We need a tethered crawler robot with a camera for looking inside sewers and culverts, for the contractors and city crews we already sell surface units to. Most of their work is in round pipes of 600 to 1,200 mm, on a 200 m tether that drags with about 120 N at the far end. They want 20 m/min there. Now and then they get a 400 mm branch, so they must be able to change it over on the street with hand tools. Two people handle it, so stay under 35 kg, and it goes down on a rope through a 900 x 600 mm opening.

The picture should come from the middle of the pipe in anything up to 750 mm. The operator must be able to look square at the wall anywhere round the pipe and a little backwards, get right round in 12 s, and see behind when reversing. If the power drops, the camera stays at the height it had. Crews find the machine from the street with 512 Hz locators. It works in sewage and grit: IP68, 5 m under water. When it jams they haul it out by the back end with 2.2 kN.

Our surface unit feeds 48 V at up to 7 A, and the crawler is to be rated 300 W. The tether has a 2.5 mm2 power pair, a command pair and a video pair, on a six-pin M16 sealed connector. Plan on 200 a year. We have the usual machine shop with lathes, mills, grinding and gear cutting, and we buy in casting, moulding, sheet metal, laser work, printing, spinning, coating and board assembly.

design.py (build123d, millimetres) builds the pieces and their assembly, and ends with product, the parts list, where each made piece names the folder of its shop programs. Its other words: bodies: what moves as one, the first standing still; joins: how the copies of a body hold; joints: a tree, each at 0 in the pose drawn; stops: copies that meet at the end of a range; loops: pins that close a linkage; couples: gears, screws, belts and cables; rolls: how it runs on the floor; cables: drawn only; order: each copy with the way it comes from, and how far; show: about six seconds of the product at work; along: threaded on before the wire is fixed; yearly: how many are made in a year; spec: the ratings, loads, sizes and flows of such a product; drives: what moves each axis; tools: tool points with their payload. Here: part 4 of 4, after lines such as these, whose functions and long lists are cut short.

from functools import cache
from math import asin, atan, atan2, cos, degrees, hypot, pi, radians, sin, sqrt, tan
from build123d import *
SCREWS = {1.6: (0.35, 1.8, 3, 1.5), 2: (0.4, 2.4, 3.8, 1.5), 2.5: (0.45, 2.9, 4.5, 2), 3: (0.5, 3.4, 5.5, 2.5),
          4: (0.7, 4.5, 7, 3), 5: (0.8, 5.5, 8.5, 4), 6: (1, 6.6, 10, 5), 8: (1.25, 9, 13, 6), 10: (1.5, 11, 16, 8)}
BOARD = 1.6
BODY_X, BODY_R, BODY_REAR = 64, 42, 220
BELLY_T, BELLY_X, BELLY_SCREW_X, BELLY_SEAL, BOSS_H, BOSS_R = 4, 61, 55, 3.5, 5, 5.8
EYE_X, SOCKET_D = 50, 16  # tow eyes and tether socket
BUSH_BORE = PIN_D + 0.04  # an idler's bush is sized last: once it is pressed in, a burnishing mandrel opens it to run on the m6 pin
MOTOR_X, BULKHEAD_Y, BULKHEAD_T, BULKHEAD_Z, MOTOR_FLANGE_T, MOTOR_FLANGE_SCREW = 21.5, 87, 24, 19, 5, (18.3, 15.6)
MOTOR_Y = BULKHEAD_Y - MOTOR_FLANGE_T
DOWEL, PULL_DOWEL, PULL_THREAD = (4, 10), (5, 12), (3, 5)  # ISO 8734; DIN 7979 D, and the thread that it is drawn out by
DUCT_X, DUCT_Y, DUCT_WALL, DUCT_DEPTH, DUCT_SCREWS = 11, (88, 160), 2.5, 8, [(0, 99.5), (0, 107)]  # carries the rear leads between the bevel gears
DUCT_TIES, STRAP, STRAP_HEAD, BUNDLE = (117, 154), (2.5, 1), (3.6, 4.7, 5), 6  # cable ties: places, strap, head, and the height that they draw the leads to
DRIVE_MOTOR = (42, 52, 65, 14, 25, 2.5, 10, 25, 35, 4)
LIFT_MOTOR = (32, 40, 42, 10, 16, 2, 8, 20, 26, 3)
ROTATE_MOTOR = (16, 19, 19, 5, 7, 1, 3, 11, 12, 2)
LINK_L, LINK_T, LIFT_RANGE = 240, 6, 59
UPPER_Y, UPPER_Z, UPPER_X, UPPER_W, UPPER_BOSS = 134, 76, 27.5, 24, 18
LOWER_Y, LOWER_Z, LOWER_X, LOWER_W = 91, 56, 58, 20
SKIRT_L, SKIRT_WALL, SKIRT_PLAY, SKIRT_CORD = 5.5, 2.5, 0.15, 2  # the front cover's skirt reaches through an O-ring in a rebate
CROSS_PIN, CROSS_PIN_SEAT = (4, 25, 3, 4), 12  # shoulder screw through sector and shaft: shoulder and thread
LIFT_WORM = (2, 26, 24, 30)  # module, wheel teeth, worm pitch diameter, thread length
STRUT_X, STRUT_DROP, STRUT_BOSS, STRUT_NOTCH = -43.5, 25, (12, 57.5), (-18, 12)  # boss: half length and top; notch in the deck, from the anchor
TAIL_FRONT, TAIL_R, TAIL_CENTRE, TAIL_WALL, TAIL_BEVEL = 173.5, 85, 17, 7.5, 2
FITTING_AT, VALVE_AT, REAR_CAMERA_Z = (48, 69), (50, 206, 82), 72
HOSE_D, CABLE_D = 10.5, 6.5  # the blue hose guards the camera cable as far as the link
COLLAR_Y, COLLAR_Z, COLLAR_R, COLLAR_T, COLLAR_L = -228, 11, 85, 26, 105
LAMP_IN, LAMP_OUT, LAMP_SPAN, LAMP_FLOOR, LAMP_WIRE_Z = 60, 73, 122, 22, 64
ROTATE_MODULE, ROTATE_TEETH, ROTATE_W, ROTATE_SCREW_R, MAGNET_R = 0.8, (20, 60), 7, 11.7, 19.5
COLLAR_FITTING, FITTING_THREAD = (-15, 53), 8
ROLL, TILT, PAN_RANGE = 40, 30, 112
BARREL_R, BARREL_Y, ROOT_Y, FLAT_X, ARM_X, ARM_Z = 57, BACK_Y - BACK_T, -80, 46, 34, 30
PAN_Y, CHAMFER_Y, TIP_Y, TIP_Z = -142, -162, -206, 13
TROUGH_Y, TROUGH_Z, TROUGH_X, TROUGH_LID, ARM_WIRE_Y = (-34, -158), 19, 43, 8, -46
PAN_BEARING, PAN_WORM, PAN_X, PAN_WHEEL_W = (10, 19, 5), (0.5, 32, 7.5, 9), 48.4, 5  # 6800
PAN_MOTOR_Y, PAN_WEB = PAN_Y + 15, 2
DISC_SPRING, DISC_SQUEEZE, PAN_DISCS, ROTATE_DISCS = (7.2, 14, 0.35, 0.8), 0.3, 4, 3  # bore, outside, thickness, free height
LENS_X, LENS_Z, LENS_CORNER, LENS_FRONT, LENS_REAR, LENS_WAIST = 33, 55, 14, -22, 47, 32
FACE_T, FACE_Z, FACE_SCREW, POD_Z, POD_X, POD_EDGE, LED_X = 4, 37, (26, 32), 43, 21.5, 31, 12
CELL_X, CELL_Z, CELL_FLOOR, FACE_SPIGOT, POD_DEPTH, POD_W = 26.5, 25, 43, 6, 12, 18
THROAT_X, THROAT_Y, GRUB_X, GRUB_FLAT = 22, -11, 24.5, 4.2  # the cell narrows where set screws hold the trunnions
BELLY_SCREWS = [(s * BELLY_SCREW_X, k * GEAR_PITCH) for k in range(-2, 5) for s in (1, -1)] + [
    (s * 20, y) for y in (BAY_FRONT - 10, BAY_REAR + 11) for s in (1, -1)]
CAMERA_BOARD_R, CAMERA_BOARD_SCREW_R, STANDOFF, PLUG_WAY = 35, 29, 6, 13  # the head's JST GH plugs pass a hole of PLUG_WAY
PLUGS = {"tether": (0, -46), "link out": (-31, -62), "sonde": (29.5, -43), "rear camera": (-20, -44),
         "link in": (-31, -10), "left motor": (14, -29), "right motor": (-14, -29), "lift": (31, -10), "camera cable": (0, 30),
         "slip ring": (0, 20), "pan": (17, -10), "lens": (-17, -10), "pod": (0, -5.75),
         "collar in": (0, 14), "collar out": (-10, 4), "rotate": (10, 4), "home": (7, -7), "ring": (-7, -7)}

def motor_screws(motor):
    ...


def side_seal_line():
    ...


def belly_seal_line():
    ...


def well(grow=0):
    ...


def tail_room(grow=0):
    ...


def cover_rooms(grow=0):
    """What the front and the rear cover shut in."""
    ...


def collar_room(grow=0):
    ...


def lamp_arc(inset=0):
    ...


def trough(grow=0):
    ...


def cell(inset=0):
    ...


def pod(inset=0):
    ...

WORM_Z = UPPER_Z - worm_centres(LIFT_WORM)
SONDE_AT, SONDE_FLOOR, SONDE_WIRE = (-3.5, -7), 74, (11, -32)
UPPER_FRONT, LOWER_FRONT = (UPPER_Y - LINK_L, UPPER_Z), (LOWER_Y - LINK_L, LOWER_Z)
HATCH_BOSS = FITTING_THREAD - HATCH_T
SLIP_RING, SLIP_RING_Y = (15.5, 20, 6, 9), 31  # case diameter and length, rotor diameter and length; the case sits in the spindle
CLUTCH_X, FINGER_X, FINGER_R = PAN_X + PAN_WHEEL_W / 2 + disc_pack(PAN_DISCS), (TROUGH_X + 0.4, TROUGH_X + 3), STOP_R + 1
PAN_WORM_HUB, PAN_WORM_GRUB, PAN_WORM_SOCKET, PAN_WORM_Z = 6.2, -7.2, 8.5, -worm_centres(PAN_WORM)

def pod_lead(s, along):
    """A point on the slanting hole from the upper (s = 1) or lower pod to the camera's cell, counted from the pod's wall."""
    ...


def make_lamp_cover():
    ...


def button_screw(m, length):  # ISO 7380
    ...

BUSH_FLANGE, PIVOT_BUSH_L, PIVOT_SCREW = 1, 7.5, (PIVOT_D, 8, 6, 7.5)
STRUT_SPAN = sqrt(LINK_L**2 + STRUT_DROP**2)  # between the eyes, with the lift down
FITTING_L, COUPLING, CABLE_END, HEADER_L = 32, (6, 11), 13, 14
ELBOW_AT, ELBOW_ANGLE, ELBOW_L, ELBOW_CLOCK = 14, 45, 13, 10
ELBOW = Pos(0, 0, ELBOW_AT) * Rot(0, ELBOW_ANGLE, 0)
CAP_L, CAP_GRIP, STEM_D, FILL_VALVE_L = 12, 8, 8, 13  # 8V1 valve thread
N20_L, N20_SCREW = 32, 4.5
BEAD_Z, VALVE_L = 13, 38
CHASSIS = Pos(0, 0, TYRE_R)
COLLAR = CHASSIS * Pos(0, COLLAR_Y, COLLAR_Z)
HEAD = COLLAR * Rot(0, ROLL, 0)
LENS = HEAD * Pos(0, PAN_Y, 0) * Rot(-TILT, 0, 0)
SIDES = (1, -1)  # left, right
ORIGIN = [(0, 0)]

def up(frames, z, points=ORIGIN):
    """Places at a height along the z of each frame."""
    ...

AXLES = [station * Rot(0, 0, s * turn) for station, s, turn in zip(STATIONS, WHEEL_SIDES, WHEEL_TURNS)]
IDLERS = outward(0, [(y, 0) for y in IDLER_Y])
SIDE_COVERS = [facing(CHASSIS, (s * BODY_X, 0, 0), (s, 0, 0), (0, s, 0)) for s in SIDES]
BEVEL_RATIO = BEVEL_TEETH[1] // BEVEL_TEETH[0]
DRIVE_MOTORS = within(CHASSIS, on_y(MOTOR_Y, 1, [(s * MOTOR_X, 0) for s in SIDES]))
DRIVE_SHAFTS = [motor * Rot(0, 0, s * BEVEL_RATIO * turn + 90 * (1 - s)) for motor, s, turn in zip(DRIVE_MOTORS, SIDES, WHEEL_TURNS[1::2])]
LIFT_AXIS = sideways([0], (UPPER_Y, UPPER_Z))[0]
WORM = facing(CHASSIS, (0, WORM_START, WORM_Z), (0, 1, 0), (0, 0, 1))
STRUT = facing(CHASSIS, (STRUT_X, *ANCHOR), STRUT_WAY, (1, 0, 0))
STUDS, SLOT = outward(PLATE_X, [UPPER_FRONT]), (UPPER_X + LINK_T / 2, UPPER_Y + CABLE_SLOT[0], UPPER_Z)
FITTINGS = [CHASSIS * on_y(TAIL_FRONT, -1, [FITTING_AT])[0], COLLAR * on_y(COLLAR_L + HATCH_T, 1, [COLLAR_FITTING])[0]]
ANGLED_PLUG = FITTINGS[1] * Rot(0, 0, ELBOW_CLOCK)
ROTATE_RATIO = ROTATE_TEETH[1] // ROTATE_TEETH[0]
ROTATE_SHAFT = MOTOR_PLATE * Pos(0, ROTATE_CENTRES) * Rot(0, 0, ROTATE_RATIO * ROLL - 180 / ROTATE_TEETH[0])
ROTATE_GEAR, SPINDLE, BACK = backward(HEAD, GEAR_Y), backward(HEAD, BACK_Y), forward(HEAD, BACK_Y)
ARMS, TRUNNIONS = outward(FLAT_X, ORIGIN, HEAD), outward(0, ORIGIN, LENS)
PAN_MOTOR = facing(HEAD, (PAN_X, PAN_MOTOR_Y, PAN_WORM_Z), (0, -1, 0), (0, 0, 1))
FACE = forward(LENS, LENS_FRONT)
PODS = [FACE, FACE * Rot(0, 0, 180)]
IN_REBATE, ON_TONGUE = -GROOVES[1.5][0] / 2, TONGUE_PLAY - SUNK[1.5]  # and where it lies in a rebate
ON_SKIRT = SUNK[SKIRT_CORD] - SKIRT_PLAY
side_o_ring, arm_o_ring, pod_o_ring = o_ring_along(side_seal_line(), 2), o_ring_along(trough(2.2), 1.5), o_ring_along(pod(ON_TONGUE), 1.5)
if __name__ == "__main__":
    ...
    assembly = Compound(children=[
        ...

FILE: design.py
        *[place * pod_o_ring for place in up(PODS, IN_REBATE, [(0, POD_Z)])],  # Pod O-ring
        *[place * make_lamp_cover() for place in PODS],  # Lamp cover
        *[place * button_screw(2.5, 12) for place in up(PODS, FACE_T, [(0, POD_Z)])],  # Lamp cover screw
    ])


# ---------------------------------------------------------------- product

ALLOY, STAINLESS, FREE_STAINLESS, GEAR_STEEL = "aluminium 6061-T6", "stainless steel 304", "stainless steel 303", "alloy steel 42CrMo4"
SILVER, BLACK, BRIGHT = "aluminium", "black anodised", "stainless steel"


def made(material, finish, *names, **more):
    return {name: {"folder": name.lower().replace(" ", "_"), "material": material, "finish": finish, **more} for name in names}


def screws(standard, *names):
    return {name: {"bought": standard, "finish": BRIGHT} for name in names}


def unit(bought, material, finish, grams, **more):
    return {"bought": bought, "material": material, "finish": finish, "grams": grams, **more}


def male(d, pitch, start, end):
    return {"male": True, "d": d, "pitch": pitch, "from": [0, 0, start], "to": [0, 0, end]}


def female(m, points, start, end):
    return [{"male": False, "d": m, "pitch": SCREWS[m][0], "from": [x, y, start], "to": [x, y, end]} for x, y in points]


def loop_ring(line, cord):
    length = line.face().outer_wire().length
    return unit(f"O-ring {round(length / pi - cord)} x {cord}, NBR 70", "rubber NBR", "black rubber", round(length * cord * cord / 1000, 1))


def motor_unit(name, bought, motor, grams, shaft_grams):
    return {name: unit(bought, "steel", "steel", grams, threads=female(motor[9], motor_screws(motor), 0, -2.5 * motor[9])),
            name + " shaft": unit(bought, "steel C45", "steel", shaft_grams)}


def bearing(name, bought):
    return {f"{name} bearing {ring} ring": {"bought": bought} for ring in ("inner", "outer")}


def lot(name, count, index=0):
    """The copies of one lot, where a piece comes in equal lots."""
    return [f"{name}-{index * count + k + 1}" for k in range(count)]


def each(number, *names):
    return [f"{name}-{number}" for name in names]


def point(frame, x=0, y=0, z=0):
    return [round(v, 3) for v in (frame * Pos(x, y, z)).position]


def way(frame, x=0, y=0, z=0):
    return [round(v, 5) for v in (frame * Pos(x, y, z)).position - frame.position]


def put(copies, frame, x=0, y=0, z=0):
    """One step: the copies come in from (x, y, z) of the frame."""
    reach = sqrt(x * x + y * y + z * z)
    return {"put": [copies] if isinstance(copies, str) else copies, "from": way(frame, x / reach, y / reach, z / reach), "travel": reach}


def group(name, first, *steps):
    return {"group": name, "steps": [{"put": [first] if isinstance(first, str) else first}, *steps]}


def rings(name, number):
    return each(number, f"{name} bearing inner ring", f"{name} bearing outer ring")


def hinge(name, on, moves, at, axis, **more):
    return {"name": name, "type": "hinge", "on": on, "moves": moves, "at": at, "axis": axis, **more}


def cable(d, finish, body, frame, *points):
    """A cable within one body; it leaves and arrives along its first and last runs."""
    ends = {0: Vector(points[1]) - Vector(points[0]), len(points) - 1: Vector(points[-1]) - Vector(points[-2])}
    return {"d": d, "finish": finish, "through": [[body, point(frame, *p), *([way(frame, *ends[k].normalized())] if k in ends else [])] for k, p in enumerate(points)]}


WHEELS = ("left front", "left rear", "right front", "right rear")
HANDS = ("left", "right")
TYRE_UNIT, BEVEL_UNIT = "pneumatic tiller tyre 3.00-5 with inner tube, 280 x 74, 100 kg", "bevel gear set module 1.5, 15 and 45 teeth, hardened steel"
PAN_MOTOR_UNIT, SLIP_RING_UNIT = "N20 spur gear motor with encoder, 12 V, 2 W, 200 rpm, 0.03 N m", "capsule slip ring 15.5 mm without flange, 12 ways, 2 A, gold contacts, for HD video"
SPINDLE_BEARING_UNIT, WORM_BEARING_UNIT = "thin section bearing 30 x 42 x 7, radial, 2.9 kN", "angular contact ball bearing 7000 A, 10 x 26 x 8, 30 degrees, C0 2.3 kN"
PAN_WORM_BEARING_UNIT, STRUT_UNIT = "miniature ball bearing MR95 ZZ, 5 x 9 x 3, C0 170 N", "gas spring with eyes 8/18, stroke 100, length 285, 450 N, stainless"

PIECES = {
    **made(ALLOY, SILVER, "Body", "Side cover", "Seal carrier", "Belly plate", "Bulkhead", "Hub adapter", "Rear housing", "Lift housing", "Thrust block",
           "Lift motor bracket", "Collar", "Collar hatch", "Rotate motor plate", "Barrel back", "Fork barrel", "Arm cover", "Pan motor bracket", "Lens block", "Pivot plate", "Bearing spacer",
           "Motor flange", "Pinion spacer", "Pan worm carrier"),
    **made(ALLOY, BLACK, "Wheel core", "Rear cover", "Face plate"),
    **made("acetal (POM)", "black plastic", "Front cover", "Cable duct"),
    **made(STAINLESS, BRIGHT, "Lowering hook", "Upper link", "Lower link", "Ballast bar"),
    **made(FREE_STAINLESS, BRIGHT, "Link cap", "Tie rod", "Pivot stud", "Strut stud", "Drive trunnion", "Cable trunnion", "Pan worm", "Rotate clutch hub"),
    **made("stainless steel 420", BRIGHT, "Lift shaft", "Front axle", "Rear axle", "Spindle"),
    **made(GEAR_STEEL, "steel", "Axle gear", "Idler", "Lift worm"),
    **made("phosphor bronze", "bronze", "Worm sector"),
    **made("brass C360", "brass", "Rotate pinion"),
    **made("aluminium 7075-T6", "aluminium", "Rotate gear"),
    **made("steel DC01", "#e0261f paint", "Rim half"),
    **made("rubber NBR", "black rubber", "Wheel tread"),
    **made("PC", "#c9cfdf plastic", "Diffuser"),
    **made("PC", "clear", "Lamp cover"),
    **made("FR4", "green plastic", "Power board", "Drive board", "Camera board", "Collar board"),
    **made("FR4", "white plastic", "Ring board", "Pod board"),
    **screws("ISO4762 M2x6", "Module screw"),
    **screws("ISO4762 M2.5x8", "Pan bracket screw", "Pan carrier screw"),
    **screws("ISO4762 M3x5", "Camera board screw"),
    **screws("ISO4762 M3x6", "Board screw", "Collar board screw"),
    **screws("ISO4762 M3x8", "Arm screw"),
    **screws("ISO4762 M3x10", "Cover screw", "Carrier screw"),
    **screws("ISO4762 M3x12", "Flange screw"),
    **screws("ISO4762 M3x40", "Block screw"),
    **screws("ISO4762 M4x12", "Side screw", "Deck screw", "Tie rod screw", "Motor plate screw", "Barrel screw"),
    **screws("ISO4762 M5x16", "Rear housing screw"),
    **screws("ISO4762 M5x35", "Ballast screw"),
    **screws("ISO4762 M6x16", "Axle screw"),
    **screws("ISO4762 M6x20", "Adapter screw"),
    **screws("ISO4762 M8x14", "Rim screw"),
    **screws("ISO10642 M2x6", "Rotate motor screw"),
    **screws("ISO10642 M3x8", "Duct screw"),
    **screws("ISO10642 M3x10", "Face screw"),
    **screws("ISO10642 M3x12", "Rotate gear screw"),
    **screws("ISO10642 M3x16", "Lift motor screw"),
    **screws("ISO10642 M4x10", "Belly screw", "Spindle screw", "Bulkhead screw"),
    **screws("ISO10642 M4x12", "Drive motor screw"),
    **screws("ISO10642 M5x12", "Link cap screw"),
    **screws("ISO7380 M3x5", "Clutch screw"),
    **screws("ISO7380 M3x8", "Diffuser screw"),
    **screws("ISO7380 M3x10", "Hatch screw"),
    **screws("ISO7380 M5x10", "Stud screw"),
    **screws("ISO7380 M5x12", "Hook screw"),
    **screws("ISO7380 M5x16", "Plate screw"),
    **screws("ISO4026 M2x2", "Pan worm screw"),
    **screws("ISO4026 M2.5x5", "Rotate pinion screw"),
    **screws("ISO4026 M3x5", "Trunnion screw"),
    **screws("ISO7089 M5", "Hook washer"),
    **screws("ISO7089 M8", "Rim washer"),
    **bearing("Axle", "BEARING 6003"),
    **bearing("Pinion", "BEARING 6902"),
    **bearing("Wheel", "BEARING 6004"),
    **bearing("Pan", "BEARING 6800"),
    "Spindle bearing inner ring": unit(SPINDLE_BEARING_UNIT, "bearing steel", "ground steel", 10.2),
    "Spindle bearing outer ring": unit(SPINDLE_BEARING_UNIT, "bearing steel", "ground steel", 14.8),
    "Worm bearing inner ring": unit(WORM_BEARING_UNIT, "bearing steel", "ground steel", 7),
    "Worm bearing outer ring": unit(WORM_BEARING_UNIT, "bearing steel", "ground steel", 12),
    "Pan worm bearing inner ring": unit(PAN_WORM_BEARING_UNIT, "bearing steel", "ground steel", 0.2),
    "Pan worm bearing outer ring": unit(PAN_WORM_BEARING_UNIT, "bearing steel", "ground steel", 0.4),
    "Gas spring tube": unit(STRUT_UNIT, "stainless steel 316", BRIGHT, 115),
    "Gas spring rod": unit(STRUT_UNIT, "stainless steel 316", "chrome", 65),
    "Strut spacer": unit("plastic spacer 10.2 x 15 x 5", "acetal (POM)", "dark grey plastic", 0.7),
    "Link grommet": unit("oval rubber grommet for a slot of 24 x 17 in 6 mm plate", "rubber NBR", "black rubber", 1.3),
    "Pan motor screw": unit("countersunk screw M1.6 x 3.5, stainless A2", STAINLESS, BRIGHT, 0.1, threads=[male(1.6, 0.35, -1, -3.5)]),
    **dict.fromkeys(("Pivot screw", "Anchor screw"), unit("shoulder screw 8 x 8, M6, stainless A2", STAINLESS, BRIGHT, 10, threads=[male(6, 1, 0, -PIVOT_SCREW[3])])),
    "Sector screw": unit("shoulder screw 4 x 25, M3, grade 12.9", GEAR_STEEL, "blackened steel", 3.2, threads=[male(3, 0.5, 0, -CROSS_PIN[3])]),
    "Lamp cover screw": unit("sealing screw M2.5 x 12, button head with an O-ring under it, stainless A2", STAINLESS, BRIGHT, 0.6, threads=[male(2.5, 0.45, 0, -12)]),
    "Standoff": unit("brass hexagon pillar M3, 6 high, stud 6", "brass", "brass", 1.41, threads=[male(3, 0.5, -0.75, -6), *female(3, ORIGIN, 6, 1.5)]),
    "Tow eye": unit("eye bolt DIN580 M10, 230 kg, stainless A2", STAINLESS, BRIGHT, 93, threads=[male(10, 1.5, 0, -17)]),
    "Axle washer": unit("extra large washer ISO7094 M6, 22 x 2, stainless A2", STAINLESS, BRIGHT, 5.4),
    "Stud washer": unit("large washer ISO7093 M5, 15 x 1, stainless A2", STAINLESS, BRIGHT, 1.2),
    "Clutch washer": unit("large washer ISO7093 M3, 9 x 0.8, stainless A2", STAINLESS, BRIGHT, 0.35),
    "Worm washer": unit("thrust washer 14 x 26 x 1.5, bronze", "phosphor bronze", "bronze", 4.9),
    **dict.fromkeys(("Worm bush", "Shaft bush"), unit("sintered bronze bush 14 x 18 x 8", "sintered bronze", "bronze", 5.3)),
    "Axle shim": unit("shim ring 15 x 21 x 1, stainless, DIN 988, bore chamfered", STAINLESS, BRIGHT, 1.3),
    "Clutch spring": unit("disc spring DIN 2093 C, 14 x 7.2 x 0.35, 123 N", "spring steel 51CrV4", "blackened steel", 0.31, flexible=True),
    "Rotor sleeve": unit("slit silicone cable bush 6 x 13, 4 long", "silicone", "white plastic", 0.5),
    "Stop pin": unit("hardened dowel pin 4 m6 x 16, steel, ISO 8734", "hardened steel", "ground steel", 1.58),
    "Bulkhead dowel": unit("hardened pull dowel 5 m6 x 12, M3 inside, steel, DIN 7979 D", "hardened steel", "ground steel", 1.55,
                           threads=female(PULL_THREAD[0], ORIGIN, PULL_DOWEL[1], PULL_DOWEL[1] - PULL_THREAD[1])),
    "Bracket dowel": unit("hardened dowel pin 4 m6 x 10, steel, ISO 8734", "hardened steel", "ground steel", 0.99),
    "Pan dowel": unit("hardened dowel pin 2.5 m6 x 6, steel, ISO 8734", "hardened steel", "ground steel", 0.23),
    "Idler pin": unit("hardened dowel pin 8 m6 x 24, steel, ISO 8734", "hardened steel", "ground steel", 9.47),
    "Bevel key": unit("parallel key DIN6885 A 5 x 5 x 22, steel C45", "steel C45", "steel", 4.1),
    "Gear key": unit("parallel key DIN6885 A 6 x 6 x 16, steel C45", "steel C45", "steel", 4.2),
    "Pinion key": unit("parallel key DIN6885 A 3 x 3 x 20, steel C45", "steel C45", "steel", 1.4),
    "Lift worm key": unit("parallel key DIN6885 A 2 x 2 x 14, steel C45", "steel C45", "steel", 0.43),
    "Wheel key": unit("parallel key DIN6885 A 5 x 5 x 25, stainless A4", "stainless steel 316", BRIGHT, 4.7),
    "Circlip": unit("shaft circlip DIN 471 17 x 1, groove 16.2 x 1.1", "spring steel", "blackened steel", 0.8, flexible=True),
    "Idler bush": unit(f"sintered bronze bush 8 x 12 x 12, bore sized to {BUSH_BORE:g} after pressing", "sintered bronze", "bronze", 4.98),
    "Upper bush": unit("polymer flange bush, bore 8, outside 10, 7.5 long", "acetal (POM)", "dark grey plastic", 0.5),
    "Lower bush": unit("polymer flange bush, bore 8, outside 10, 7.5 long", "acetal (POM)", "dark grey plastic", 0.5),
    "Axle seal": unit("rotary shaft seal 19 x 32 x 7, type A, nbr, stainless spring, 1 bar", "rubber NBR", "black rubber", 8),
    "Shaft seal": unit("rotary shaft seal 14 x 22 x 4, type A, nbr, stainless spring, 1 bar", "rubber NBR", "black rubber", 2.1),
    "Spindle seal": unit("rotary shaft seal 35 x 47 x 4.5, type A, nbr, stainless spring, 1 bar", "rubber NBR", "black rubber", 7.7),
    "Carrier O-ring": {"bought": "ORING 50x1.5"},
    "Spindle O-ring": {"bought": "ORING 26.5x1.5"},
    "Window O-ring": {"bought": "ORING 26.5x1.5"},
    "Barrel O-ring": {"bought": "ORING 81.5x1.5"},
    "Trunnion O-ring": {"bought": "ORING 7.5x1.5"},
    "Side O-ring": loop_ring(side_seal_line(), 2),
    "Belly O-ring": loop_ring(belly_seal_line(), 2),
    "Deck O-ring": loop_ring(well(2.8), 2),
    "Rear O-ring": loop_ring(tail_room(3.5), 2),
    "Hatch O-ring": loop_ring(collar_room(3), 1.5),
    "Arm O-ring": loop_ring(trough(2.2), 1.5),
    "Front cover O-ring": loop_ring(cover_rooms(ON_SKIRT)[0], SKIRT_CORD),
    "Rear cover O-ring": loop_ring(cover_rooms(2.2)[1], 1.5),
    "Diffuser O-ring": loop_ring(lamp_arc(ON_TONGUE), 1.5),
    "Face O-ring": loop_ring(cell(ON_TONGUE), 1.5),
    "Pod O-ring": loop_ring(pod(ON_TONGUE), 1.5),
    "Tyre": unit(TYRE_UNIT, "rubber", "black rubber", 1000),
    "Inner tube": unit(TYRE_UNIT, "butyl rubber", "black rubber", 140, flexible=True),
    "Valve stem": unit(TYRE_UNIT, "brass", "brass", 9, threads=[male(STEM_D, 0.8, VALVE_L - 8, VALVE_L - 18)]),
    "Fill valve": unit("nitrogen fill valve 8V1, M6, with sealing ring", "brass", "brass", 7, threads=[male(6, 1, 0, -5.5), male(STEM_D, 0.8, FILL_VALVE_L, 4)]),
    "Relief valve": unit("pressure relief valve M6 x 0.75, opens at 0.8 bar, IP68, with O-ring", "stainless steel 316", "white plastic", 2, threads=[male(6, 0.75, 0, -4.5)]),
    "Valve cap": unit("valve cap 8V1", "PP", "black plastic", 0.5, threads=[male(STEM_D, 0.8, 0, -CAP_GRIP) | {"male": False}]),
    "Cable tie": unit("cable tie 2.5 x 100, nylon, 80 N", "pa66", "natural white nylon", 0.3, flexible=True),
    "Pan wheel": unit("worm wheel module 0.5, 32 teeth, throated, right hand, 5 wide, bore 7, phosphor bronze", "phosphor bronze", "bronze", 7.6),
    "Bevel pinion": unit(BEVEL_UNIT, "hardened steel", "blackened steel", 45),
    "Bevel wheel": unit(BEVEL_UNIT, "hardened steel", "blackened steel", 196),
    **motor_unit("Drive motor", "planetary gear motor 42 mm, 48 V, 73 W, 125:1, 86 rpm, 5.5 N m, encoder, keyed shaft", DRIVE_MOTOR, 710, 20),
    **motor_unit("Lift motor", "planetary gear motor 32 mm, 48 V, 15 W, 18 rpm, 3 N m, encoder, keyed shaft", LIFT_MOTOR, 320, 11),
    **motor_unit("Rotate motor", "planetary gear motor 16 mm, 12 V, 2 W, 20 rpm, 0.3 N m, encoder", ROTATE_MOTOR, 42, 1),
    "Pan motor": unit(PAN_MOTOR_UNIT, "steel", "zinc steel", 10.5, threads=female(1.6, [(s * N20_SCREW, 0) for s in SIDES], 0, -2)),
    "Pan motor shaft": unit(PAN_MOTOR_UNIT, "steel", "steel", 0.7),
    "Slip ring stator": unit(SLIP_RING_UNIT, "PBT", "black plastic", 12),
    "Slip ring rotor": unit(SLIP_RING_UNIT, "PBT", "black plastic", 3),
    "Home sensor": unit("Hall switch in a 4 mm sleeve, 5 V 5 mA", "brass", "brass", 1),
    "Home magnet": {"bought": "MAGNET 3x2"},
    "Sonde": unit("locating sonde 512 Hz, 12 V 1 W, potted", "epoxy", "grey plastic", 70),
    "Desiccant": unit("silica gel sachet 5 g, self-adhesive", "paper", "white plastic", 5),
    "Tether socket": unit("sealed power and data feed-through for the tether, M16, 6 pins, keyed at both ends, 125 V 10 A, IP68, with O-ring", "stainless steel 316", BRIGHT, 70, threads=[male(SOCKET_D, 1.5, 0, -14)]),
    "Cable connector": unit("sealed circular feed-through, 14 pins, 2 A, IP68, keyed at both ends, M12 x 1.5 with O-ring", "stainless steel 316", BRIGHT, 16,
                            threads=[male(12, 1.5, 0, -FITTING_THREAD), male(12, 1, COUPLING[1], 5)]),
    "Cable plug": unit("sealed circular plug, 14 pins, 2 A, IP68, straight, for 10.5 mm hose", "stainless steel 316", BRIGHT, 13, threads=[male(12, 1, *COUPLING) | {"male": False}]),
    "Angled plug": unit("sealed circular plug, 14 pins, 2 A, IP68, 45 degrees, for 6.5 mm cable", "stainless steel 316", BRIGHT, 12, threads=[male(12, 1, *COUPLING) | {"male": False}]),
    "Rear camera nut": unit("gland lock nut M12 x 1.5, nickel-plated brass", "brass", "nickel", 2, threads=[male(12, 1.5, 0, 3) | {"male": False}]),
    "Rear camera": unit("sealed rear-view camera with two LEDs, one-pair Ethernet 10BASE-T1L, 12 V 2 W, IP68, M12 stud with O-ring, peg and keyed socket", "aluminium", BLACK, 55, threads=[male(12, 1.5, -3, -12)]),
    "Camera module": unit("block camera 1080p, 10x zoom, one-pair Ethernet 10BASE-T1L, 12 V 3 W", "steel", "black plastic", 110),
    "Window": unit("sapphire window 30 x 3", "glass", "clear", 8.4),
    "Lamp lens": unit("LED collimator lens 15 mm, 60 degrees, frosted", "acrylic", "white plastic", 1),
}

# Screws go in with medium thread locker, but for those through polycarbonate, which it would craze. Gears, worms, clutch and seals are greased.
# Body and head are filled with nitrogen to 0.5 bar, and each has a pressure sensor. LED boards are stuck down with thermal tape.
# The tyres run at 1 bar. A wheel comes off by its axle screw; the rim screws are undone only with the tyre let down.
# For service, the barrel's screws are reached through the collar's open side by turning the head.
# The wheel drive leaves by the belly as one unit, with the lift in place: the duct comes off, and behind each side cover one idler, two screws and the pull dowel, on an M3 screw.
# The gas spring is fitted and removed with the lift raised, strapped to length.
BODIES = {"chassis": ["Body-1"]}
JOINTS, COUPLES, JOINS = [], [], []
ORDER = [{"put": ["Body-1"]}]

# Axles and wheels. Both bearings are pressed on at the bench, with the axle's far end on the anvil; the side cover passes over the wheel bearing
AXLE_NAMES = ["Front axle-1", "Rear axle-1", "Front axle-2", "Rear axle-2"]
for k, (wheel, frame, shaft) in enumerate(zip(WHEELS, AXLES, AXLE_NAMES)):
    n, bevel = k + 1, each(k // 2 + 1, "Bevel wheel", "Bevel key", "Circlip") if k % 2 else []
    BODIES[wheel] = [shaft, *bevel, *lot("Adapter screw", 4, k), *lot("Rim half", 2, k), *lot("Rim washer", 4, k), *lot("Rim screw", 4, k),
                     *each(n, "Axle bearing inner ring", "Wheel bearing inner ring", "Axle gear", "Gear key", "Axle shim", "Wheel key", "Wheel core", "Wheel tread", "Axle washer", "Axle screw", "Hub adapter", "Tyre", "Inner tube", "Valve stem", "Valve cap")]
    JOINTS.append(hinge(wheel + " wheel", "chassis", wheel, point(frame), [1, 0, 0]))
    JOINS += [[f"Wheel tread-{n}", f"Wheel core-{n}", "overmould"], [f"Axle bearing outer ring-{n}", "Body-1", "press"],
              *[[seal, f"Seal carrier-{n}", "press"] for seal in lot("Axle seal", 2, k)], *[[ring, shaft, "press"] for ring in each(n, "Axle bearing inner ring", "Wheel bearing inner ring")]]
    ORDER += [group(wheel + " axle", shaft, put(rings("Axle", n), frame, z=-45), put([f"Gear key-{n}", *bevel[1:2]], frame, x=15), put(f"Axle gear-{n}", frame, z=85),
                    put(rings("Wheel", n), frame, z=70)),
              put(f"@{wheel} axle", frame, z=60)]

# Motors, bevels and idlers
for k, (hand, s) in enumerate(zip(HANDS, SIDES)):
    n = k + 1
    BODIES[hand + " pinion"] = [*each(n, "Drive motor shaft", "Bevel pinion", "Pinion key"), *lot("Pinion bearing inner ring", 2, k)]
    JOINS += [*[[ring, f"Bevel pinion-{n}", "press"] for ring in lot("Pinion bearing inner ring", 2, k)], *[[ring, "Bulkhead-1", "press"] for ring in lot("Pinion bearing outer ring", 2, k)],
              [f"Bulkhead dowel-{n}", "Body-1", "press"]]
    ORDER += [group(hand + " motor", each(n, "Drive motor", "Drive motor shaft"), put(f"Pinion key-{n}", DRIVE_SHAFTS[k], x=10), put(f"Motor flange-{n}", CHASSIS, y=30),
                    put(lot("Drive motor screw", 4, k), CHASSIS, y=30)),
              group(hand + " pinion", f"Bevel pinion-{n}", *[put(copies, CHASSIS, y=-30) for copies in (rings("Pinion", 2 * n - 1), f"Pinion spacer-{n}", rings("Pinion", 2 * n))])]
    JOINTS.append(hinge(hand + " motor", "chassis", hand + " pinion", point(DRIVE_MOTORS[k]), [0, 1, 0]))
    COUPLES.append({"follows": hand + " motor", "drive": hand + " rear wheel", "ratio": s * BEVEL_RATIO, "between": each(n, "Bevel pinion", "Bevel wheel")})
    ORDER += [{"put": [name], "path": [[-s * inward, 0, 0], [0, 0, -100]]} for name, inward in ((f"Bevel wheel-{n}", 27), (f"Circlip-{n}", 6))]
    driver, driving = hand + " rear wheel", f"Axle gear-{2 * n}"
    for i in range(5 * n, 5 * k, -1):
        BODIES[f"idler {i}"] = each(i, "Idler", "Idler bush")
        JOINTS.append(hinge(f"idler {i}", "chassis", f"idler {i}", point(IDLERS[i - 1]), [1, 0, 0]))
        JOINS += [[f"Idler bush-{i}", f"Idler-{i}", "press"], [f"Idler pin-{i}", "Body-1", "press"]]
        COUPLES.append({"follows": f"idler {i}", "drive": driver, "ratio": -1, "between": [f"Idler-{i}", driving]})
        driver, driving = f"idler {i}", f"Idler-{i}"
    COUPLES.append({"follows": hand + " front wheel", "drive": driver, "ratio": -1, "between": [f"Axle gear-{2 * n - 1}", driving]})
ORDER += [group("drive", "Bulkhead-1", *[put(f"@{hand} {name}", CHASSIS, y=travel) for name, travel in (("pinion", 35), ("motor", -35)) for hand in HANDS],
                put(lot("Flange screw", 8), CHASSIS, y=-145)),
          {"put": ["@drive"], "path": [[0, -12, 0], [0, 0, -80]]}]

# Gear galleries
for k, side in enumerate(SIDE_COVERS):
    ORDER += [put(f"Bulkhead dowel-{k + 1}", side, z=35), put(lot("Bulkhead screw", 2, k), side, z=35), put(lot("Idler pin", 5, k), side, z=30)]
    for i in range(5 * k + 1, 5 * k + 6):
        ORDER += [group(f"idler {i}", f"Idler-{i}", put(f"Idler bush-{i}", side, z=20)), put(f"@idler {i}", side, z=30)]
    ORDER += [put(f"Side O-ring-{k + 1}", side, z=70), put(f"Side cover-{k + 1}", side, z=70), put(lot("Side screw", 16, k), side, z=30)]
    for n in (2 * k + 1, 2 * k + 2):
        ORDER += [group(f"carrier {n}", f"Seal carrier-{n}", *[put(seal, side, z=20) for seal in lot("Axle seal", 2, n - 1)], put(f"Carrier O-ring-{n}", side, z=-12)),
                  put(f"@carrier {n}", side, z=65), put(lot("Carrier screw", 4, n - 1), side, z=35)]

# Lift
STRUT_STROKE = round(sqrt(STRUT_SPAN**2 + 2 * LINK_L * STRUT_DROP * sin(radians(LIFT_RANGE))) - STRUT_SPAN, 1)
BODIES |= {"upper links": [*each(1, "Lift shaft", "Worm sector", "Sector screw", "Tie rod", "Link grommet"), *[c for name in ("Upper link", "Link cap", "Link cap screw", "Tie rod screw", "Upper bush") for c in lot(name, 2)]],
           "strut rod": ["Gas spring rod-1"], "strut tube": ["Gas spring tube-1"],
           "lift worm": each(1, "Lift worm", "Lift worm key", "Lift motor shaft", "Worm bearing inner ring"),
           **{hand + " lower link": [f"Lower link-{k + 1}", *lot("Lower bush", 2, k)] for k, hand in enumerate(HANDS)}}
JOINTS += [hinge("lift", "chassis", "upper links", point(LIFT_AXIS), [-1, 0, 0], range=[0, LIFT_RANGE]),
           hinge("lift motor", "chassis", "lift worm", point(WORM), [0, 1, 0]),
           hinge("level", "upper links", "collar", point(CHASSIS, 0, *UPPER_FRONT), [1, 0, 0], range=[0, LIFT_RANGE]),
           hinge("strut pivot", "chassis", "strut rod", point(STRUT), [-1, 0, 0], range=[0, LIFT_RANGE - 2]),
           {"name": "strut", "type": "slide", "on": "strut rod", "moves": "strut tube", "at": point(STRUT, z=STRUT_SPAN), "axis": way(STRUT, z=1), "range": [0, STRUT_STROKE]},
           *[hinge(hand + " lower pivot", "chassis", hand + " lower link", point(CHASSIS, s * LOWER_X, LOWER_Y, LOWER_Z), [-1, 0, 0], range=[0, LIFT_RANGE]) for hand, s in zip(HANDS, SIDES)]]
COUPLES.append({"follows": "lift motor", "drive": "lift", "ratio": LIFT_WORM[1], "between": ["Lift worm-1", "Worm sector-1"]})
JOINS += [["Worm bearing inner ring-1", "Lift worm-1", "press"], ["Worm bearing outer ring-1", "Thrust block-1", "press"], *[[c, "Lift motor bracket-1", "press"] for c in ("Worm bush-1", *lot("Bracket dowel", 2))],
          ["Sonde-1", "Lift housing-1", "glue"], ["Desiccant-1", "Belly plate-1", "glue"], *[[c, "Lift housing-1", "press"] for c in lot("Shaft bush", 2) + lot("Shaft seal", 4)],
          *[[bush, f"{link} link-{n}", "press"] for n in (1, 2) for link, count in (("Upper", 1), ("Lower", 2)) for bush in lot(link + " bush", count, n - 1)]]
ORDER += [group("lift motor", each(1, "Lift motor", "Lift motor shaft"), put("Lift worm key-1", CHASSIS, z=10)),
          group("lift drive", "Lift motor bracket-1", put("Worm bush-1", CHASSIS, y=15), put(lot("Bracket dowel", 2), CHASSIS, z=10),
                put("@lift motor", CHASSIS, y=-45), put(lot("Lift motor screw", 4), CHASSIS, y=30),
                put("Worm washer-1", CHASSIS, y=20), put("Lift worm-1", CHASSIS, y=25), put(rings("Worm", 1), CHASSIS, y=15), put("Thrust block-1", CHASSIS, y=15)),
          group("lift", "Lift housing-1", *[put(f"Shaft bush-{k + 1}", side, z=25) for k, side in enumerate(SIDE_COVERS)], put("Worm sector-1", CHASSIS, z=-55),
                put("Lift shaft-1", CHASSIS, x=70), put("Sector screw-1", CHASSIS, z=40), *[put(seal, side, z=20) for k, side in enumerate(SIDE_COVERS) for seal in lot("Shaft seal", 2, k)],
                put("@lift drive", CHASSIS, z=-45), put(lot("Block screw", 4), CHASSIS, z=-50), put("Sonde-1", CHASSIS, z=30), put(each(1, "Front cover O-ring", "Rear cover O-ring"), CHASSIS, z=10),
                put(each(1, "Front cover", "Rear cover"), CHASSIS, z=15), put([*lot("Cover screw", 8), "Relief valve-1"], CHASSIS, z=25)),
          put("Deck O-ring-1", CHASSIS, z=70), put("@lift", CHASSIS, z=90), put(lot("Deck screw", 10), CHASSIS, z=60)]

# Rear housing
ORDER += [group("rear housing", "Rear housing-1", put("Rear camera-1", CHASSIS, y=25), {"put": ["Rear camera nut-1"], "path": [[0, -11, 0], [0, 0, -45]]}, put("Cable connector-1", CHASSIS, y=-20),
                put("Fill valve-1", CHASSIS, z=25), put("Valve cap-5", CHASSIS, z=15), put("Rear O-ring-1", CHASSIS, z=-10)),
          put("@rear housing", CHASSIS, z=70), put(lot("Rear housing screw", 2), CHASSIS, z=-110)]

# Electronics
JOINS += [[tie, "Cable duct-1", "tie"] for tie in lot("Cable tie", 2)]
ORDER += [put("Tether socket-1", CHASSIS, y=30), put(lot("Tow eye", 2), CHASSIS, y=25),
          put("Cable duct-1", CHASSIS, z=-30), put(lot("Duct screw", 2), CHASSIS, z=-35), {"put": lot("Cable tie", 2), "in_place": "tied"},
          group("belly", "Belly plate-1", put(each(1, "Power board", "Drive board", "Desiccant"), CHASSIS, z=15), put(lot("Board screw", 10), CHASSIS, z=15)),
          put("Belly O-ring-1", CHASSIS, z=-15), put("@belly", CHASSIS, z=-30), put(lot("Belly screw", len(BELLY_SCREWS)), CHASSIS, z=-20)]

# Lens block, head and collar
CLUTCH_SPRINGS = lot("Clutch spring", PAN_DISCS + ROTATE_DISCS)
PAN_CLUTCH = ["Pan wheel-1", *CLUTCH_SPRINGS[:PAN_DISCS], "Clutch washer-1", "Clutch screw-1"]
ROTATE_CLUTCH = ["Rotate pinion-1", *CLUTCH_SPRINGS[PAN_DISCS:], "Clutch washer-2", "Clutch screw-2"]
BODIES |= {"collar": [*each(1, "Collar", "Ring board", "Diffuser O-ring", "Diffuser", "Rotate motor plate", "Rotate motor", "Slip ring rotor", "Rotor sleeve", "Home sensor",
                            "Collar hatch", "Hatch O-ring", "Collar board", "Angled plug", "Pivot stud", "Strut stud", "Strut spacer"),
                      *[c for name in ("Pivot plate", "Stud washer", "Stud screw", "Spindle seal", "Spindle bearing outer ring", "Motor plate screw", "Rotate motor screw", "Collar board screw") for c in lot(name, 2)],
                      *lot("Plate screw", 4), *lot("Diffuser screw", 7), *lot("Hatch screw", 8), "Cable connector-2", "Pivot screw-2", "Pivot screw-4"],
           "rotate pinion": [*each(1, "Rotate motor shaft", "Rotate clutch hub", "Rotate pinion screw"), *ROTATE_CLUTCH],
           "head": [*each(1, "Fork barrel", "Barrel back", "Spindle", "Bearing spacer", "Rotate gear", "Home magnet", "Slip ring stator", "Spindle O-ring", "Barrel O-ring",
                          "Camera board", "Pan motor bracket", "Pan worm carrier", "Pan motor", "Stop pin"),
                    *[c for name in ("Spindle bearing inner ring", "Arm cover", "Arm O-ring", "Pan bearing outer ring", "Pan worm bearing outer ring", "Pan dowel", "Pan bracket screw", "Pan motor screw")
                      for c in lot(name, 2)],
                    *[c for name in ("Rotate gear screw", "Spindle screw", "Standoff", "Camera board screw") for c in lot(name, 4)],
                    *lot("Pan carrier screw", 3), *lot("Barrel screw", 6), *lot("Arm screw", 12), *each(2, "Desiccant", "Fill valve", "Relief valve"), "Valve cap-6"],
           "pan worm": [*each(1, "Pan motor shaft", "Pan worm", "Pan worm screw"), *lot("Pan worm bearing inner ring", 2)],
           "lens block": [*each(1, "Lens block", "Face O-ring", "Face plate", "Window", "Window O-ring", "Camera module", "Drive trunnion", "Cable trunnion"), *PAN_CLUTCH,
                          *[c for name in ("Trunnion screw", "Pan bearing inner ring", "Pod board", "Pod O-ring", "Lamp cover", "Lamp cover screw") for c in lot(name, 2)],
                          *[c for name in ("Trunnion O-ring", "Face screw", "Module screw", "Lamp lens") for c in lot(name, 4)]]}
JOINTS += [hinge("rotate", "collar", "head", point(COLLAR), [0, 1, 0]),
           hinge("rotate motor", "collar", "rotate pinion", point(ROTATE_SHAFT), [0, 1, 0]),
           hinge("pan", "head", "lens block", point(LENS), way(HEAD, x=-1), range=[-PAN_RANGE - TILT, PAN_RANGE - TILT]),
           hinge("pan motor", "head", "pan worm", point(PAN_MOTOR), [0, -1, 0])]
COUPLES += [{"follows": "rotate motor", "drive": "rotate", "ratio": -ROTATE_RATIO, "between": ["Rotate pinion-1", "Rotate gear-1"]},
            {"follows": "pan motor", "drive": "pan", "ratio": -PAN_WORM[1], "between": ["Pan worm-1", "Pan wheel-1"]}]
JOINS += [["Ring board-1", "Collar-1", "glue"], ["Home sensor-1", "Rotate motor plate-1", "glue"], ["Home magnet-1", "Rotate gear-1", "glue"],
          ["Slip ring stator-1", "Spindle-1", "glue"], ["Rotor sleeve-1", "Rotate motor plate-1", "press"], ["Slip ring rotor-1", "Rotor sleeve-1", "press"], ["Stop pin-1", "Fork barrel-1", "press"], ["Desiccant-2", "Fork barrel-1", "glue"]]
TRUNNION_NAMES = each(1, "Drive trunnion", "Cable trunnion")
for n, pin in enumerate(TRUNNION_NAMES, 1):
    JOINS += [[f"Spindle bearing outer ring-{n}", "Collar-1", "press"], [f"Spindle seal-{n}", "Collar-1", "press"], [f"Pan dowel-{n}", "Fork barrel-1", "press"],
              [f"Pan worm bearing inner ring-{n}", "Pan worm-1", "press"], [f"Pan worm bearing outer ring-{n}", "Pan worm carrier-1", "glue"],
              [f"Pan bearing outer ring-{n}", "Fork barrel-1", "press"], [f"Pan bearing inner ring-{n}", pin, "press"], [f"Pod board-{n}", "Lens block-1", "glue"],
              *[[lens, f"Pod board-{n}", "glue"] for lens in lot("Lamp lens", 2, n - 1)]]
ORDER += [group("face", "Face plate-1", put("Window O-ring-1", FACE, z=-12), put("Window-1", FACE, z=-12), put("Camera module-1", FACE, z=-12), put(lot("Module screw", 4), FACE, z=-70)),
          group("lens block", "Lens block-1", put(lot("Pod board", 2), FACE, z=20), put(lot("Lamp lens", 4), FACE, z=20), put(lot("Pod O-ring", 2), FACE, z=10),
                put(lot("Lamp cover", 2), FACE, z=12), put(lot("Lamp cover screw", 2), FACE, z=20)),
          *[group(f"trunnion {k + 1}", pin, put(rings("Pan", k + 1), frame, z=-30), *[put(ring, frame, z=-20) for ring in lot("Trunnion O-ring", 2, k)[::-1]])
            for k, (pin, frame) in enumerate(zip(TRUNNION_NAMES, TRUNNIONS))],
          group("pan motor", "Pan motor bracket-1", put(each(1, "Pan motor", "Pan motor shaft"), PAN_MOTOR, z=-20), put(lot("Pan motor screw", 2), PAN_MOTOR, z=15)),
          group("pan worm", "Pan worm-1", put(rings("Pan worm", 1), PAN_MOTOR, z=-8), put(rings("Pan worm", 2), PAN_MOTOR, z=8)),
          group("pan drive", "Pan worm carrier-1", put("@pan worm", PAN_MOTOR, z=-30), put("@pan motor", PAN_MOTOR, z=-15), put("Pan worm screw-1", PAN_MOTOR, y=10),
                put("Pan wheel-1", HEAD, z=3)),
          group("barrel back", "Barrel back-1", put("Spindle O-ring-1", BACK, z=-10), put("Spindle-1", BACK, z=-15), put(lot("Spindle screw", 4), BACK, z=-60),
                put(each(1, "Slip ring stator", "Slip ring rotor"), BACK, z=-25), put(lot("Standoff", 4), BACK, z=15),
                put("Barrel O-ring-1", BACK, z=15), put("Camera board-1", BACK, z=10), put(lot("Camera board screw", 4), BACK, z=12)),
          group("head", "Fork barrel-1", put("Stop pin-1", HEAD, x=-15), put(lot("Pan dowel", 2), HEAD, x=15), put("@lens block", HEAD, y=-150),
                *[put(f"@trunnion {k + 1}", frame, z=35) for k, frame in enumerate(TRUNNIONS)], put(lot("Trunnion screw", 2), FACE, z=30),
                put("Face O-ring-1", FACE, z=10), put("@face", FACE, z=110), put(lot("Face screw", 4), FACE, z=20),
                put("@pan drive", HEAD, x=20), put(lot("Pan carrier screw", 3) + lot("Pan bracket screw", 2), HEAD, x=20), *[put(name, HEAD, x=15) for name in PAN_CLUTCH[1:]],
                *[put(copies, arm, z=25) for k, arm in enumerate(ARMS) for copies in (f"Arm O-ring-{k + 1}", f"Arm cover-{k + 1}", lot("Arm screw", 6, k))],
                put(each(2, "Fill valve", "Relief valve"), HEAD, z=-25), put("Valve cap-6", HEAD, z=-15), put("Desiccant-2", HEAD, y=60), put("@barrel back", HEAD, y=25), put(lot("Barrel screw", 6), HEAD, y=25)),
          group("rotate drive", "Rotate motor plate-1", put(each(1, "Rotate motor", "Rotate motor shaft"), COLLAR, y=20), put(lot("Rotate motor screw", 2), COLLAR, y=-20),
                put("Rotate clutch hub-1", COLLAR, y=-15), put("Rotate pinion screw-1", ROTATE_SHAFT, x=8), *[put(name, COLLAR, y=-15) for name in ROTATE_CLUTCH], put("Home sensor-1", COLLAR, y=20)),
          group("hatch", "Collar hatch-1", put("Cable connector-2", COLLAR, y=20), put("Collar board-1", COLLAR, y=-10), put(lot("Collar board screw", 2), COLLAR, y=-15)),
          group("collar", "Collar-1", put("Ring board-1", COLLAR, y=-20), put("Diffuser O-ring-1", COLLAR, y=-15), put("Diffuser-1", COLLAR, y=-15), put(lot("Diffuser screw", 7), COLLAR, y=-20),
                put(rings("Spindle", 1), COLLAR, y=-30), *[put(seal, COLLAR, y=-20) for seal in lot("Spindle seal", 2)], put("@head", COLLAR, y=-70), put("Bearing spacer-1", COLLAR, y=90), put(rings("Spindle", 2), COLLAR, y=80),
                put("Rotate gear-1", COLLAR, y=70), put(lot("Rotate gear screw", 4), COLLAR, y=75), put("Home magnet-1", COLLAR, y=65), put("@rotate drive", COLLAR, y=70),
                put([*lot("Motor plate screw", 2), "Rotor sleeve-1"], COLLAR, y=65), put("Hatch O-ring-1", COLLAR, y=10), put("@hatch", COLLAR, y=20), put(lot("Hatch screw", 8), COLLAR, y=20))]

# Links, hooks and wheels go on from the sides, the collar from the front
for k, side in enumerate(SIDE_COVERS):
    n = k + 1
    ORDER += [group(f"upper link {n}", f"Upper link-{n}", put(f"Upper bush-{n}", side, z=15)), {"put": [f"@upper link {n}"], "path": [way(side, z=6.2), [0, 0, 60]]}]
    ORDER += [put(f"Link cap-{n}", side, z=60), put(f"Link cap screw-{n}", side, z=60)] + [put("Tie rod-1", side, z=-60)] * (1 - k) + [put(f"Tie rod screw-{n}", side, z=60)]
    if k:
        ORDER += [put(["Gas spring rod-1", "Gas spring tube-1"], CHASSIS, z=60), put("Anchor screw-1", side, z=30), put("Strut spacer-1", CHASSIS, z=25)]
    ORDER += [group(f"pivot {n}", f"Pivot plate-{n}", put(("Pivot stud-1", "Strut stud-1")[k], side, z=-15), put(f"Stud washer-{n}", side, z=10), put(f"Stud screw-{n}", side, z=15)),
              put(f"@pivot {n}", side, z=50)]
ORDER += [put("@collar", CHASSIS, y=-130), {"put": ["Angled plug-1"], "path": [[0, 7, 0], [0, 0, 50]]}, put("Link grommet-1", CHASSIS, x=20), put("Cable plug-1", CHASSIS, y=-10)]
for k, side in enumerate(SIDE_COVERS):
    n = k + 1
    ORDER += [put(lot("Plate screw", 2, k), side, z=40), group(f"lower link {n}", f"Lower link-{n}", put(lot("Lower bush", 2, k), side, z=-15)), put(f"@lower link {n}", side, z=40),
              put(lot("Pivot screw", 2, k), side, z=40), put(f"Lowering hook-{n}", side, z=20), put(lot("Hook washer", 3, k), side, z=10),
              put(lot("Hook screw", 3, k), side, z=25), put(f"Ballast bar-{n}", side, z=20), put(lot("Ballast screw", 3, k), side, z=45)]
for k, frame in enumerate(AXLES):
    n = k + 1
    ORDER += [put(f"Axle shim-{n}", frame, z=40), put(f"Wheel key-{n}", frame, x=15), group(f"inner wheel {n}", f"Wheel core-{n}", put(f"Wheel tread-{n}", frame, z=45)), put(f"@inner wheel {n}", frame, z=45),
              *[put(copies, frame, z=travel) for copies, travel in ((f"Axle washer-{n}", 15), (f"Axle screw-{n}", 30), (f"Hub adapter-{n}", 15), (lot("Adapter screw", 4, k), 90),
                                                                    (f"Rim half-{2 * n - 1}", 50), (each(n, "Tyre", "Inner tube", "Valve stem"), 70),
                                                                    (f"Rim half-{2 * n}", 70), (lot("Rim washer", 4, k), 70), (lot("Rim screw", 4, k), 80), (f"Valve cap-{n}", 30))]]

BOARD_TOP = BOSS_H + BOARD - BODY_R
PLUG_Z, CAMERA_PLUG_Y = BOARD_TOP + 4, BARREL_Y - STANDOFF - BOARD - 4
CABLE_X, CABLE_Z = FITTING_AT
HATCH_PLUG_Y, LOOP_Y = COLLAR_L - HATCH_BOSS - BOARD - 4, -70


def plugged(name, rise=6):
    """The last two points of a lead that comes down into a socket on the belly plate's boards."""
    return (*PLUGS[name], PLUG_Z + rise), (*PLUGS[name], PLUG_Z)


def service_loop(x0, x1, z, radius, start=0, sweep=540):
    """Slack, coiled ahead of the motors, that lets the belly plate lie beside the body. Angles count forward from the top."""
    count = abs(sweep) // 45
    turns = [(k / count, radians(start + sweep * k / count)) for k in range(count + 1)]
    return [(x0 + (x1 - x0) * share, LOOP_Y - radius * sin(a), z + radius * cos(a)) for share, a in turns]


def ducted(x):
    """The points of a lead that runs forward through the duct, over its ties."""
    return [(x, y, -BULKHEAD_Z - DUCT_WALL - BUNDLE / 2) for y in (DUCT_Y[1], *DUCT_TIES[::-1], DUCT_Y[0])]


def head_plug(name, y=CAMERA_PLUG_Y):
    return PLUGS[name][0], y, PLUGS[name][1]


def hatch_plug(name):
    """The first two points of a lead that leaves the collar board."""
    return head_plug(name, HATCH_PLUG_Y), head_plug(name, HATCH_PLUG_Y - 6)


# Supply: 48 V, 7 A from the surface unit, whose stop button cuts the tether; 0.5 s after the last command a watchdog stops the drives and shorts the wheel motors as a brake.
# The tether is 200 m of 2.5 mm2, 2.8 ohm there and back. With every limit reached, 6.2 A, the rail stands at 31 V; both converters work from 18 V.
#   48 V, 5.9 A  tether socket, tether lead, 8 A fuse and 82 V clamp on the power board, board link; all that hangs on this rail bears 100 V. Three MOSFET bridges with dead time,
#                each limited by a comparator: the drive motors at 2.4 A, which the controller brakes if the rail passes 55 V, and the lift motor at 0.47 A
#   12 V, 1.6 A  converter module on the drive board, 0.8 A with every limit reached: gate drivers; DRV8871 for the rotate motor (0.27 A, camera cable, collar board);
#                ring board (0.35 A) through a 0.75 A fuse, camera cable, collar board and a MOSFET; the 5 V rail
#   5 V, 0.3 A   step-down module on the drive board: four encoders, read through a level shifter, and home sensor, those in the collar behind a 0.1 A fuse;
#                the isolated 5 V of the tether's RS-485; 3.3 V for controller, the head's RS-485, tilt and pressure sensors
#   12 V, 1.6 A  converter module on the power board, for the cameras, 1.2 A: sonde, rear camera and video relay (0.27 A); camera board (0.9 A) through board link, camera cable, collar board and slip ring
#   Head, 12 V   camera board: DRV8871 (0.27 A) and encoder input for the pan motor; 3.3 V for controller and pressure sensor; camera module, and 7 V 0.5 A for both pod boards, through the right trunnion
# The worms hold lift and pan without current. The lift is zeroed on its rest and the pan on its stop pin, both at a third of their torque; the rotation on its Hall switch.
# Video runs as a twisted pair from the cameras to a transformer on the power board. The tether's bus ends at an isolated transceiver, and the controller passes the head's commands on,
# over a bus that a TVS array clamps at the plug of each board.
# The lens block's lead is made up in its trunnion; its inner end has two JST SH 4 plugs, which pass the trunnion's seats and are mated before the face plate goes on.
ALONG_LIFT = [["chassis", point(FITTINGS[0], z=CABLE_END), [0, -1, 0]], ["chassis", point(FITTINGS[0], z=FITTING_L + 2), [0, -1, 0]],
              ["upper links", point(CHASSIS, CABLE_X, 60, 74), [0, -1, 0]], ["upper links", point(CHASSIS, CABLE_X, -30, UPPER_Z), [0, -1, 0]],
              ["upper links", point(CHASSIS, SLOT[0] + 8.5, SLOT[1] + 8.5, UPPER_Z), [-0.7, -0.7, 0]]]
CABLES = [
    cable(5, "black rubber", "chassis", CHASSIS, (0, BODY_REAR - 22, 0), (0, 194, -0.5), (-0.5, 181, -10), (-1, 170, -21), *ducted(-1), (-3, 60, -22), (-4.5, 30, -21), (-5, -10, -20.5),
          (-8.3, -45, -18.5), *service_loop(-10, -6, -1, 16, 180, -225), (-5, -54.5, -1), (-3, -51, -15), *plugged("tether")),
    cable(3, "grey plastic", "chassis", CHASSIS, *plugged("link out")[::-1], (-31, -50, -23.5), (-31, -22, -23.5), *plugged("link in")),
    *[cable(4, "black rubber", "chassis", CHASSIS, (s * MOTOR_X, MOTOR_Y - sum(DRIVE_MOTOR[1:4]), 14), (s * MOTOR_X, -56, 14), *service_loop(s * MOTOR_X, s * 15, -1, 16),
            (s * 14, -42, -21.5), *plugged(hand + " motor")) for hand, s in zip(HANDS, SIDES)],
    cable(3, "black rubber", "chassis", CHASSIS, (0, 0, WORM_Z), (0, -8, WORM_Z), (10, -36, 33), *service_loop(27, 32, 13, 18), (33, -46, -18), (32, -26, -23), *plugged("lift")),
    cable(2, "grey plastic", "chassis", CHASSIS, (6, -24, 84), (8, -24, 84), (*SONDE_WIRE, 77), (*SONDE_WIRE, 60), (13, -36, 38), (26, -52, 34.5), *service_loop(36, 39, 14, 18),
          (38, -53, -12), (35, -48, -22), *plugged("sonde")),
    cable(2, "grey plastic", "chassis", CHASSIS, (0, BODY_REAR - 15, REAR_CAMERA_Z), (0, 200, REAR_CAMERA_Z), (-4, 193, 62), (-5, 193, 38), (-6, 191, 5), (-6, 180, -19), *ducted(-5.5),
          (-6, 65, -18), (-4.5, 30, -15.5), (-4.5, -10, -15), (-4.5, -44, -14), (-9, -56, -11), *service_loop(-14, -26, -1, 9, 180, -225), (-25, -55, -8), (-22, -49, -20.5), *plugged("rear camera")),
    cable(6, "blue rubber", "chassis", CHASSIS, (CABLE_X, TAIL_FRONT + HEADER_L - 2, CABLE_Z), (CABLE_X, 190, CABLE_Z), (32, 205, 64), (10, 199, 57), (2, 193, 38), (5, 191, 18), (7.5, 189, -2),
          (7, 179, -19), *ducted(5), (4, 70, -21), (1, 45, -13.5), (0, 15, -12.5), (0, -33, -12.5), (0, -47.5, -7.5), *service_loop(0.5, 7, 6, 18, 270, 270), (5.5, -49, -16.5),
          (3.6, -20, -19), (2, 14, -20), *plugged("camera cable")),  # in the body
    {"d": HOSE_D, "finish": "#1f7fe0 plastic", "through": ALONG_LIFT},  # hose
    {"d": CABLE_D, "finish": "black rubber", "through": [  # camera cable
        *ALONG_LIFT, ["upper links", point(CHASSIS, *SLOT), [-0.7, -0.7, 0]], ["collar", point(ANGLED_PLUG * ELBOW, z=ELBOW_L - 2), way(ANGLED_PLUG * ELBOW, z=-1)]]},
    cable(4, "grey plastic", "collar", COLLAR, (COLLAR_FITTING[0], 97, COLLAR_FITTING[1]), (COLLAR_FITTING[0], 90, COLLAR_FITTING[1]), (-17, 76, 42), (-14, 75, 24), *hatch_plug("collar in")[::-1]),
    cable(3, "grey plastic", "collar", COLLAR, *hatch_plug("collar out"), (-17, 80, -6), (-10, 72, -10), (0, 68, -2), (0, 63, 0), (0, SLIP_RING_Y + SLIP_RING[1] + SLIP_RING[3], 0)),  # to the slip ring
    cable(2, "black rubber", "collar", COLLAR, *hatch_plug("rotate"), (16, 76, 12), (20, 76, 28), (20, 92, 34), (14, 99, 32), (7, 99.5, 32)),  # to the rotate motor
    cable(1.5, "black rubber", "collar", COLLAR, *hatch_plug("home"), (17, 82, -2), (17, 72, -8), (9, 80, -17), (0, 75, -MAGNET_R), (0, 67, -MAGNET_R)),  # to the home sensor
    cable(2, "red rubber", "collar", COLLAR, *hatch_plug("ring"), (-20, 84, 6), (-22, 68, 30), (-18, 70, 56), (-4, 70, LAMP_WIRE_Z), (0, 60, LAMP_WIRE_Z), (0, 50, LAMP_WIRE_Z),
          (0, LAMP_FLOOR - BOARD, LAMP_WIRE_Z)),  # to the ring board
    cable(4, "grey plastic", "head", HEAD, (0, SLIP_RING_Y, 0), (0, 20, 0), (0, -24, 0), (0, -36, 9), head_plug("slip ring", -30), head_plug("slip ring")),  # slip ring to camera board
    cable(2.5, "black rubber", "head", HEAD, head_plug("pan"), head_plug("pan", -30), (6, -44, -22), (-2, -50, -4), (12, -47, 6), (30, ARM_WIRE_Y, -2), (42, ARM_WIRE_Y - 2, -2), (PAN_X, -62, -8),
          (PAN_X, -86, PAN_WORM_Z), (PAN_X, PAN_MOTOR_Y + N20_L, PAN_WORM_Z)),  # to the pan motor
    {"d": 3, "finish": "grey plastic", "through": [  # through the right trunnion to the camera module
        ["head", point(HEAD, *head_plug("lens")), [0, -1, 0]], ["head", point(HEAD, -6, -44, 6), way(HEAD, z=1)], ["head", point(HEAD, -20, -48, 14), way(HEAD, x=-1)],
        ["head", point(HEAD, -38, ARM_WIRE_Y, 0), way(HEAD, x=-1)], ["head", point(HEAD, -49, -65, 0), [0, -1, 0]],
        ["head", point(HEAD, -51, PAN_Y + 25, 0), [0, -1, 0]], ["head", point(HEAD, -51.5, PAN_Y + 7, 0), [0, -1, 0]],
        ["lens block", point(LENS, -FINGER_X[1] + 1, 0, 0), way(HEAD, x=1)], ["lens block", point(LENS, -18, 0, 0), way(HEAD, x=1)]]},
    *[cable(1.5, "red rubber", "lens block", LENS, (-THROAT_X, 0, s), (-20.5, 0, 1.5 * s), (-20, -3, s * 12), (-16, -6, s * 21.5), (-7, -9, s * 21.5), *[tuple(pod_lead(s, along)) for along in (11, 5, -1)],
            (0, LENS_FRONT + POD_DEPTH - BOARD - 3, s * (POD_Z + PLUGS["pod"][1]))) for s in SIDES],  # to the pod boards
]

product = {
    "name": "Pipe inspection crawler",
    "yearly": 200,
    "pieces": PIECES,
    "bodies": BODIES,
    "joins": JOINS,
    "joints": JOINTS,
    "loops": [*[{"between": [hand + " lower link", "collar"], "at": point(CHASSIS, s * LOWER_X, *LOWER_FRONT), "axis": [1, 0, 0]} for hand, s in zip(HANDS, SIDES)],
              {"between": ["strut tube", "collar"], "at": point(STRUT, z=STRUT_SPAN), "axis": [1, 0, 0]}],
    "stops": [{"joint": "lift", "at": 0, "between": ["Pivot plate-1", "Body-1"]}, {"joint": "lift", "at": LIFT_RANGE, "between": ["Worm sector-1", "Lift housing-1"]},
              *[{"joint": "pan", "at": s * PAN_RANGE - TILT, "between": ["Cable trunnion-1", "Stop pin-1"]} for s in SIDES]],
    "couples": COUPLES,
    "rolls": {"along": [0, -1, 0], "wheels": [[wheel + " wheel", f"Tyre-{k + 1}"] for k, wheel in enumerate(WHEELS)]},
    "drives": [*[{"joint": hand + " rear wheel", "by": each(k + 1, "Drive motor", "Drive motor shaft"), "rated": 15, "peak": 24, "speed": 172} for k, hand in enumerate(HANDS)],
               {"joint": "lift", "by": each(1, "Lift motor", "Lift motor shaft"), "rated": 24, "peak": 36, "speed": 4, "brake": True},  # no brake, but a worm that locks itself
               {"joint": "rotate", "by": each(1, "Rotate motor", "Rotate motor shaft"), "rated": 0.8, "peak": 1.2, "speed": 40},
               {"joint": "pan", "by": each(1, "Pan motor", "Pan motor shaft"), "rated": 0.3, "peak": 0.5, "speed": 37}],
    "tools": [{"on": "Window-1", "at": point(FACE), "payload_kg": 0}],  # it carries nothing but its own camera
    "cables": CABLES,
    "order": ORDER,
    "show": [{"light": True, "move": {"pan": -TILT, "rotate": -ROLL}, "seconds": 1},
             {"move": {"roll": 400}, "seconds": 1.5, "steady": True},
             {"move": {"lift": 45}, "seconds": 1.5},
             {"move": {"pan": 60}, "seconds": 1},
             {"move": {"rotate": 320}, "seconds": 2}],
    "spec": {"grams": 33500,
             "volts": 48, "watts": 300, "ip": 68,
             "loads": [*[{"on": eye, "newtons": 1100, "way": [0, 1, 0]} for eye in lot("Tow eye", 2)], {"in": "Body-1", "bar": 0.5}]},
}
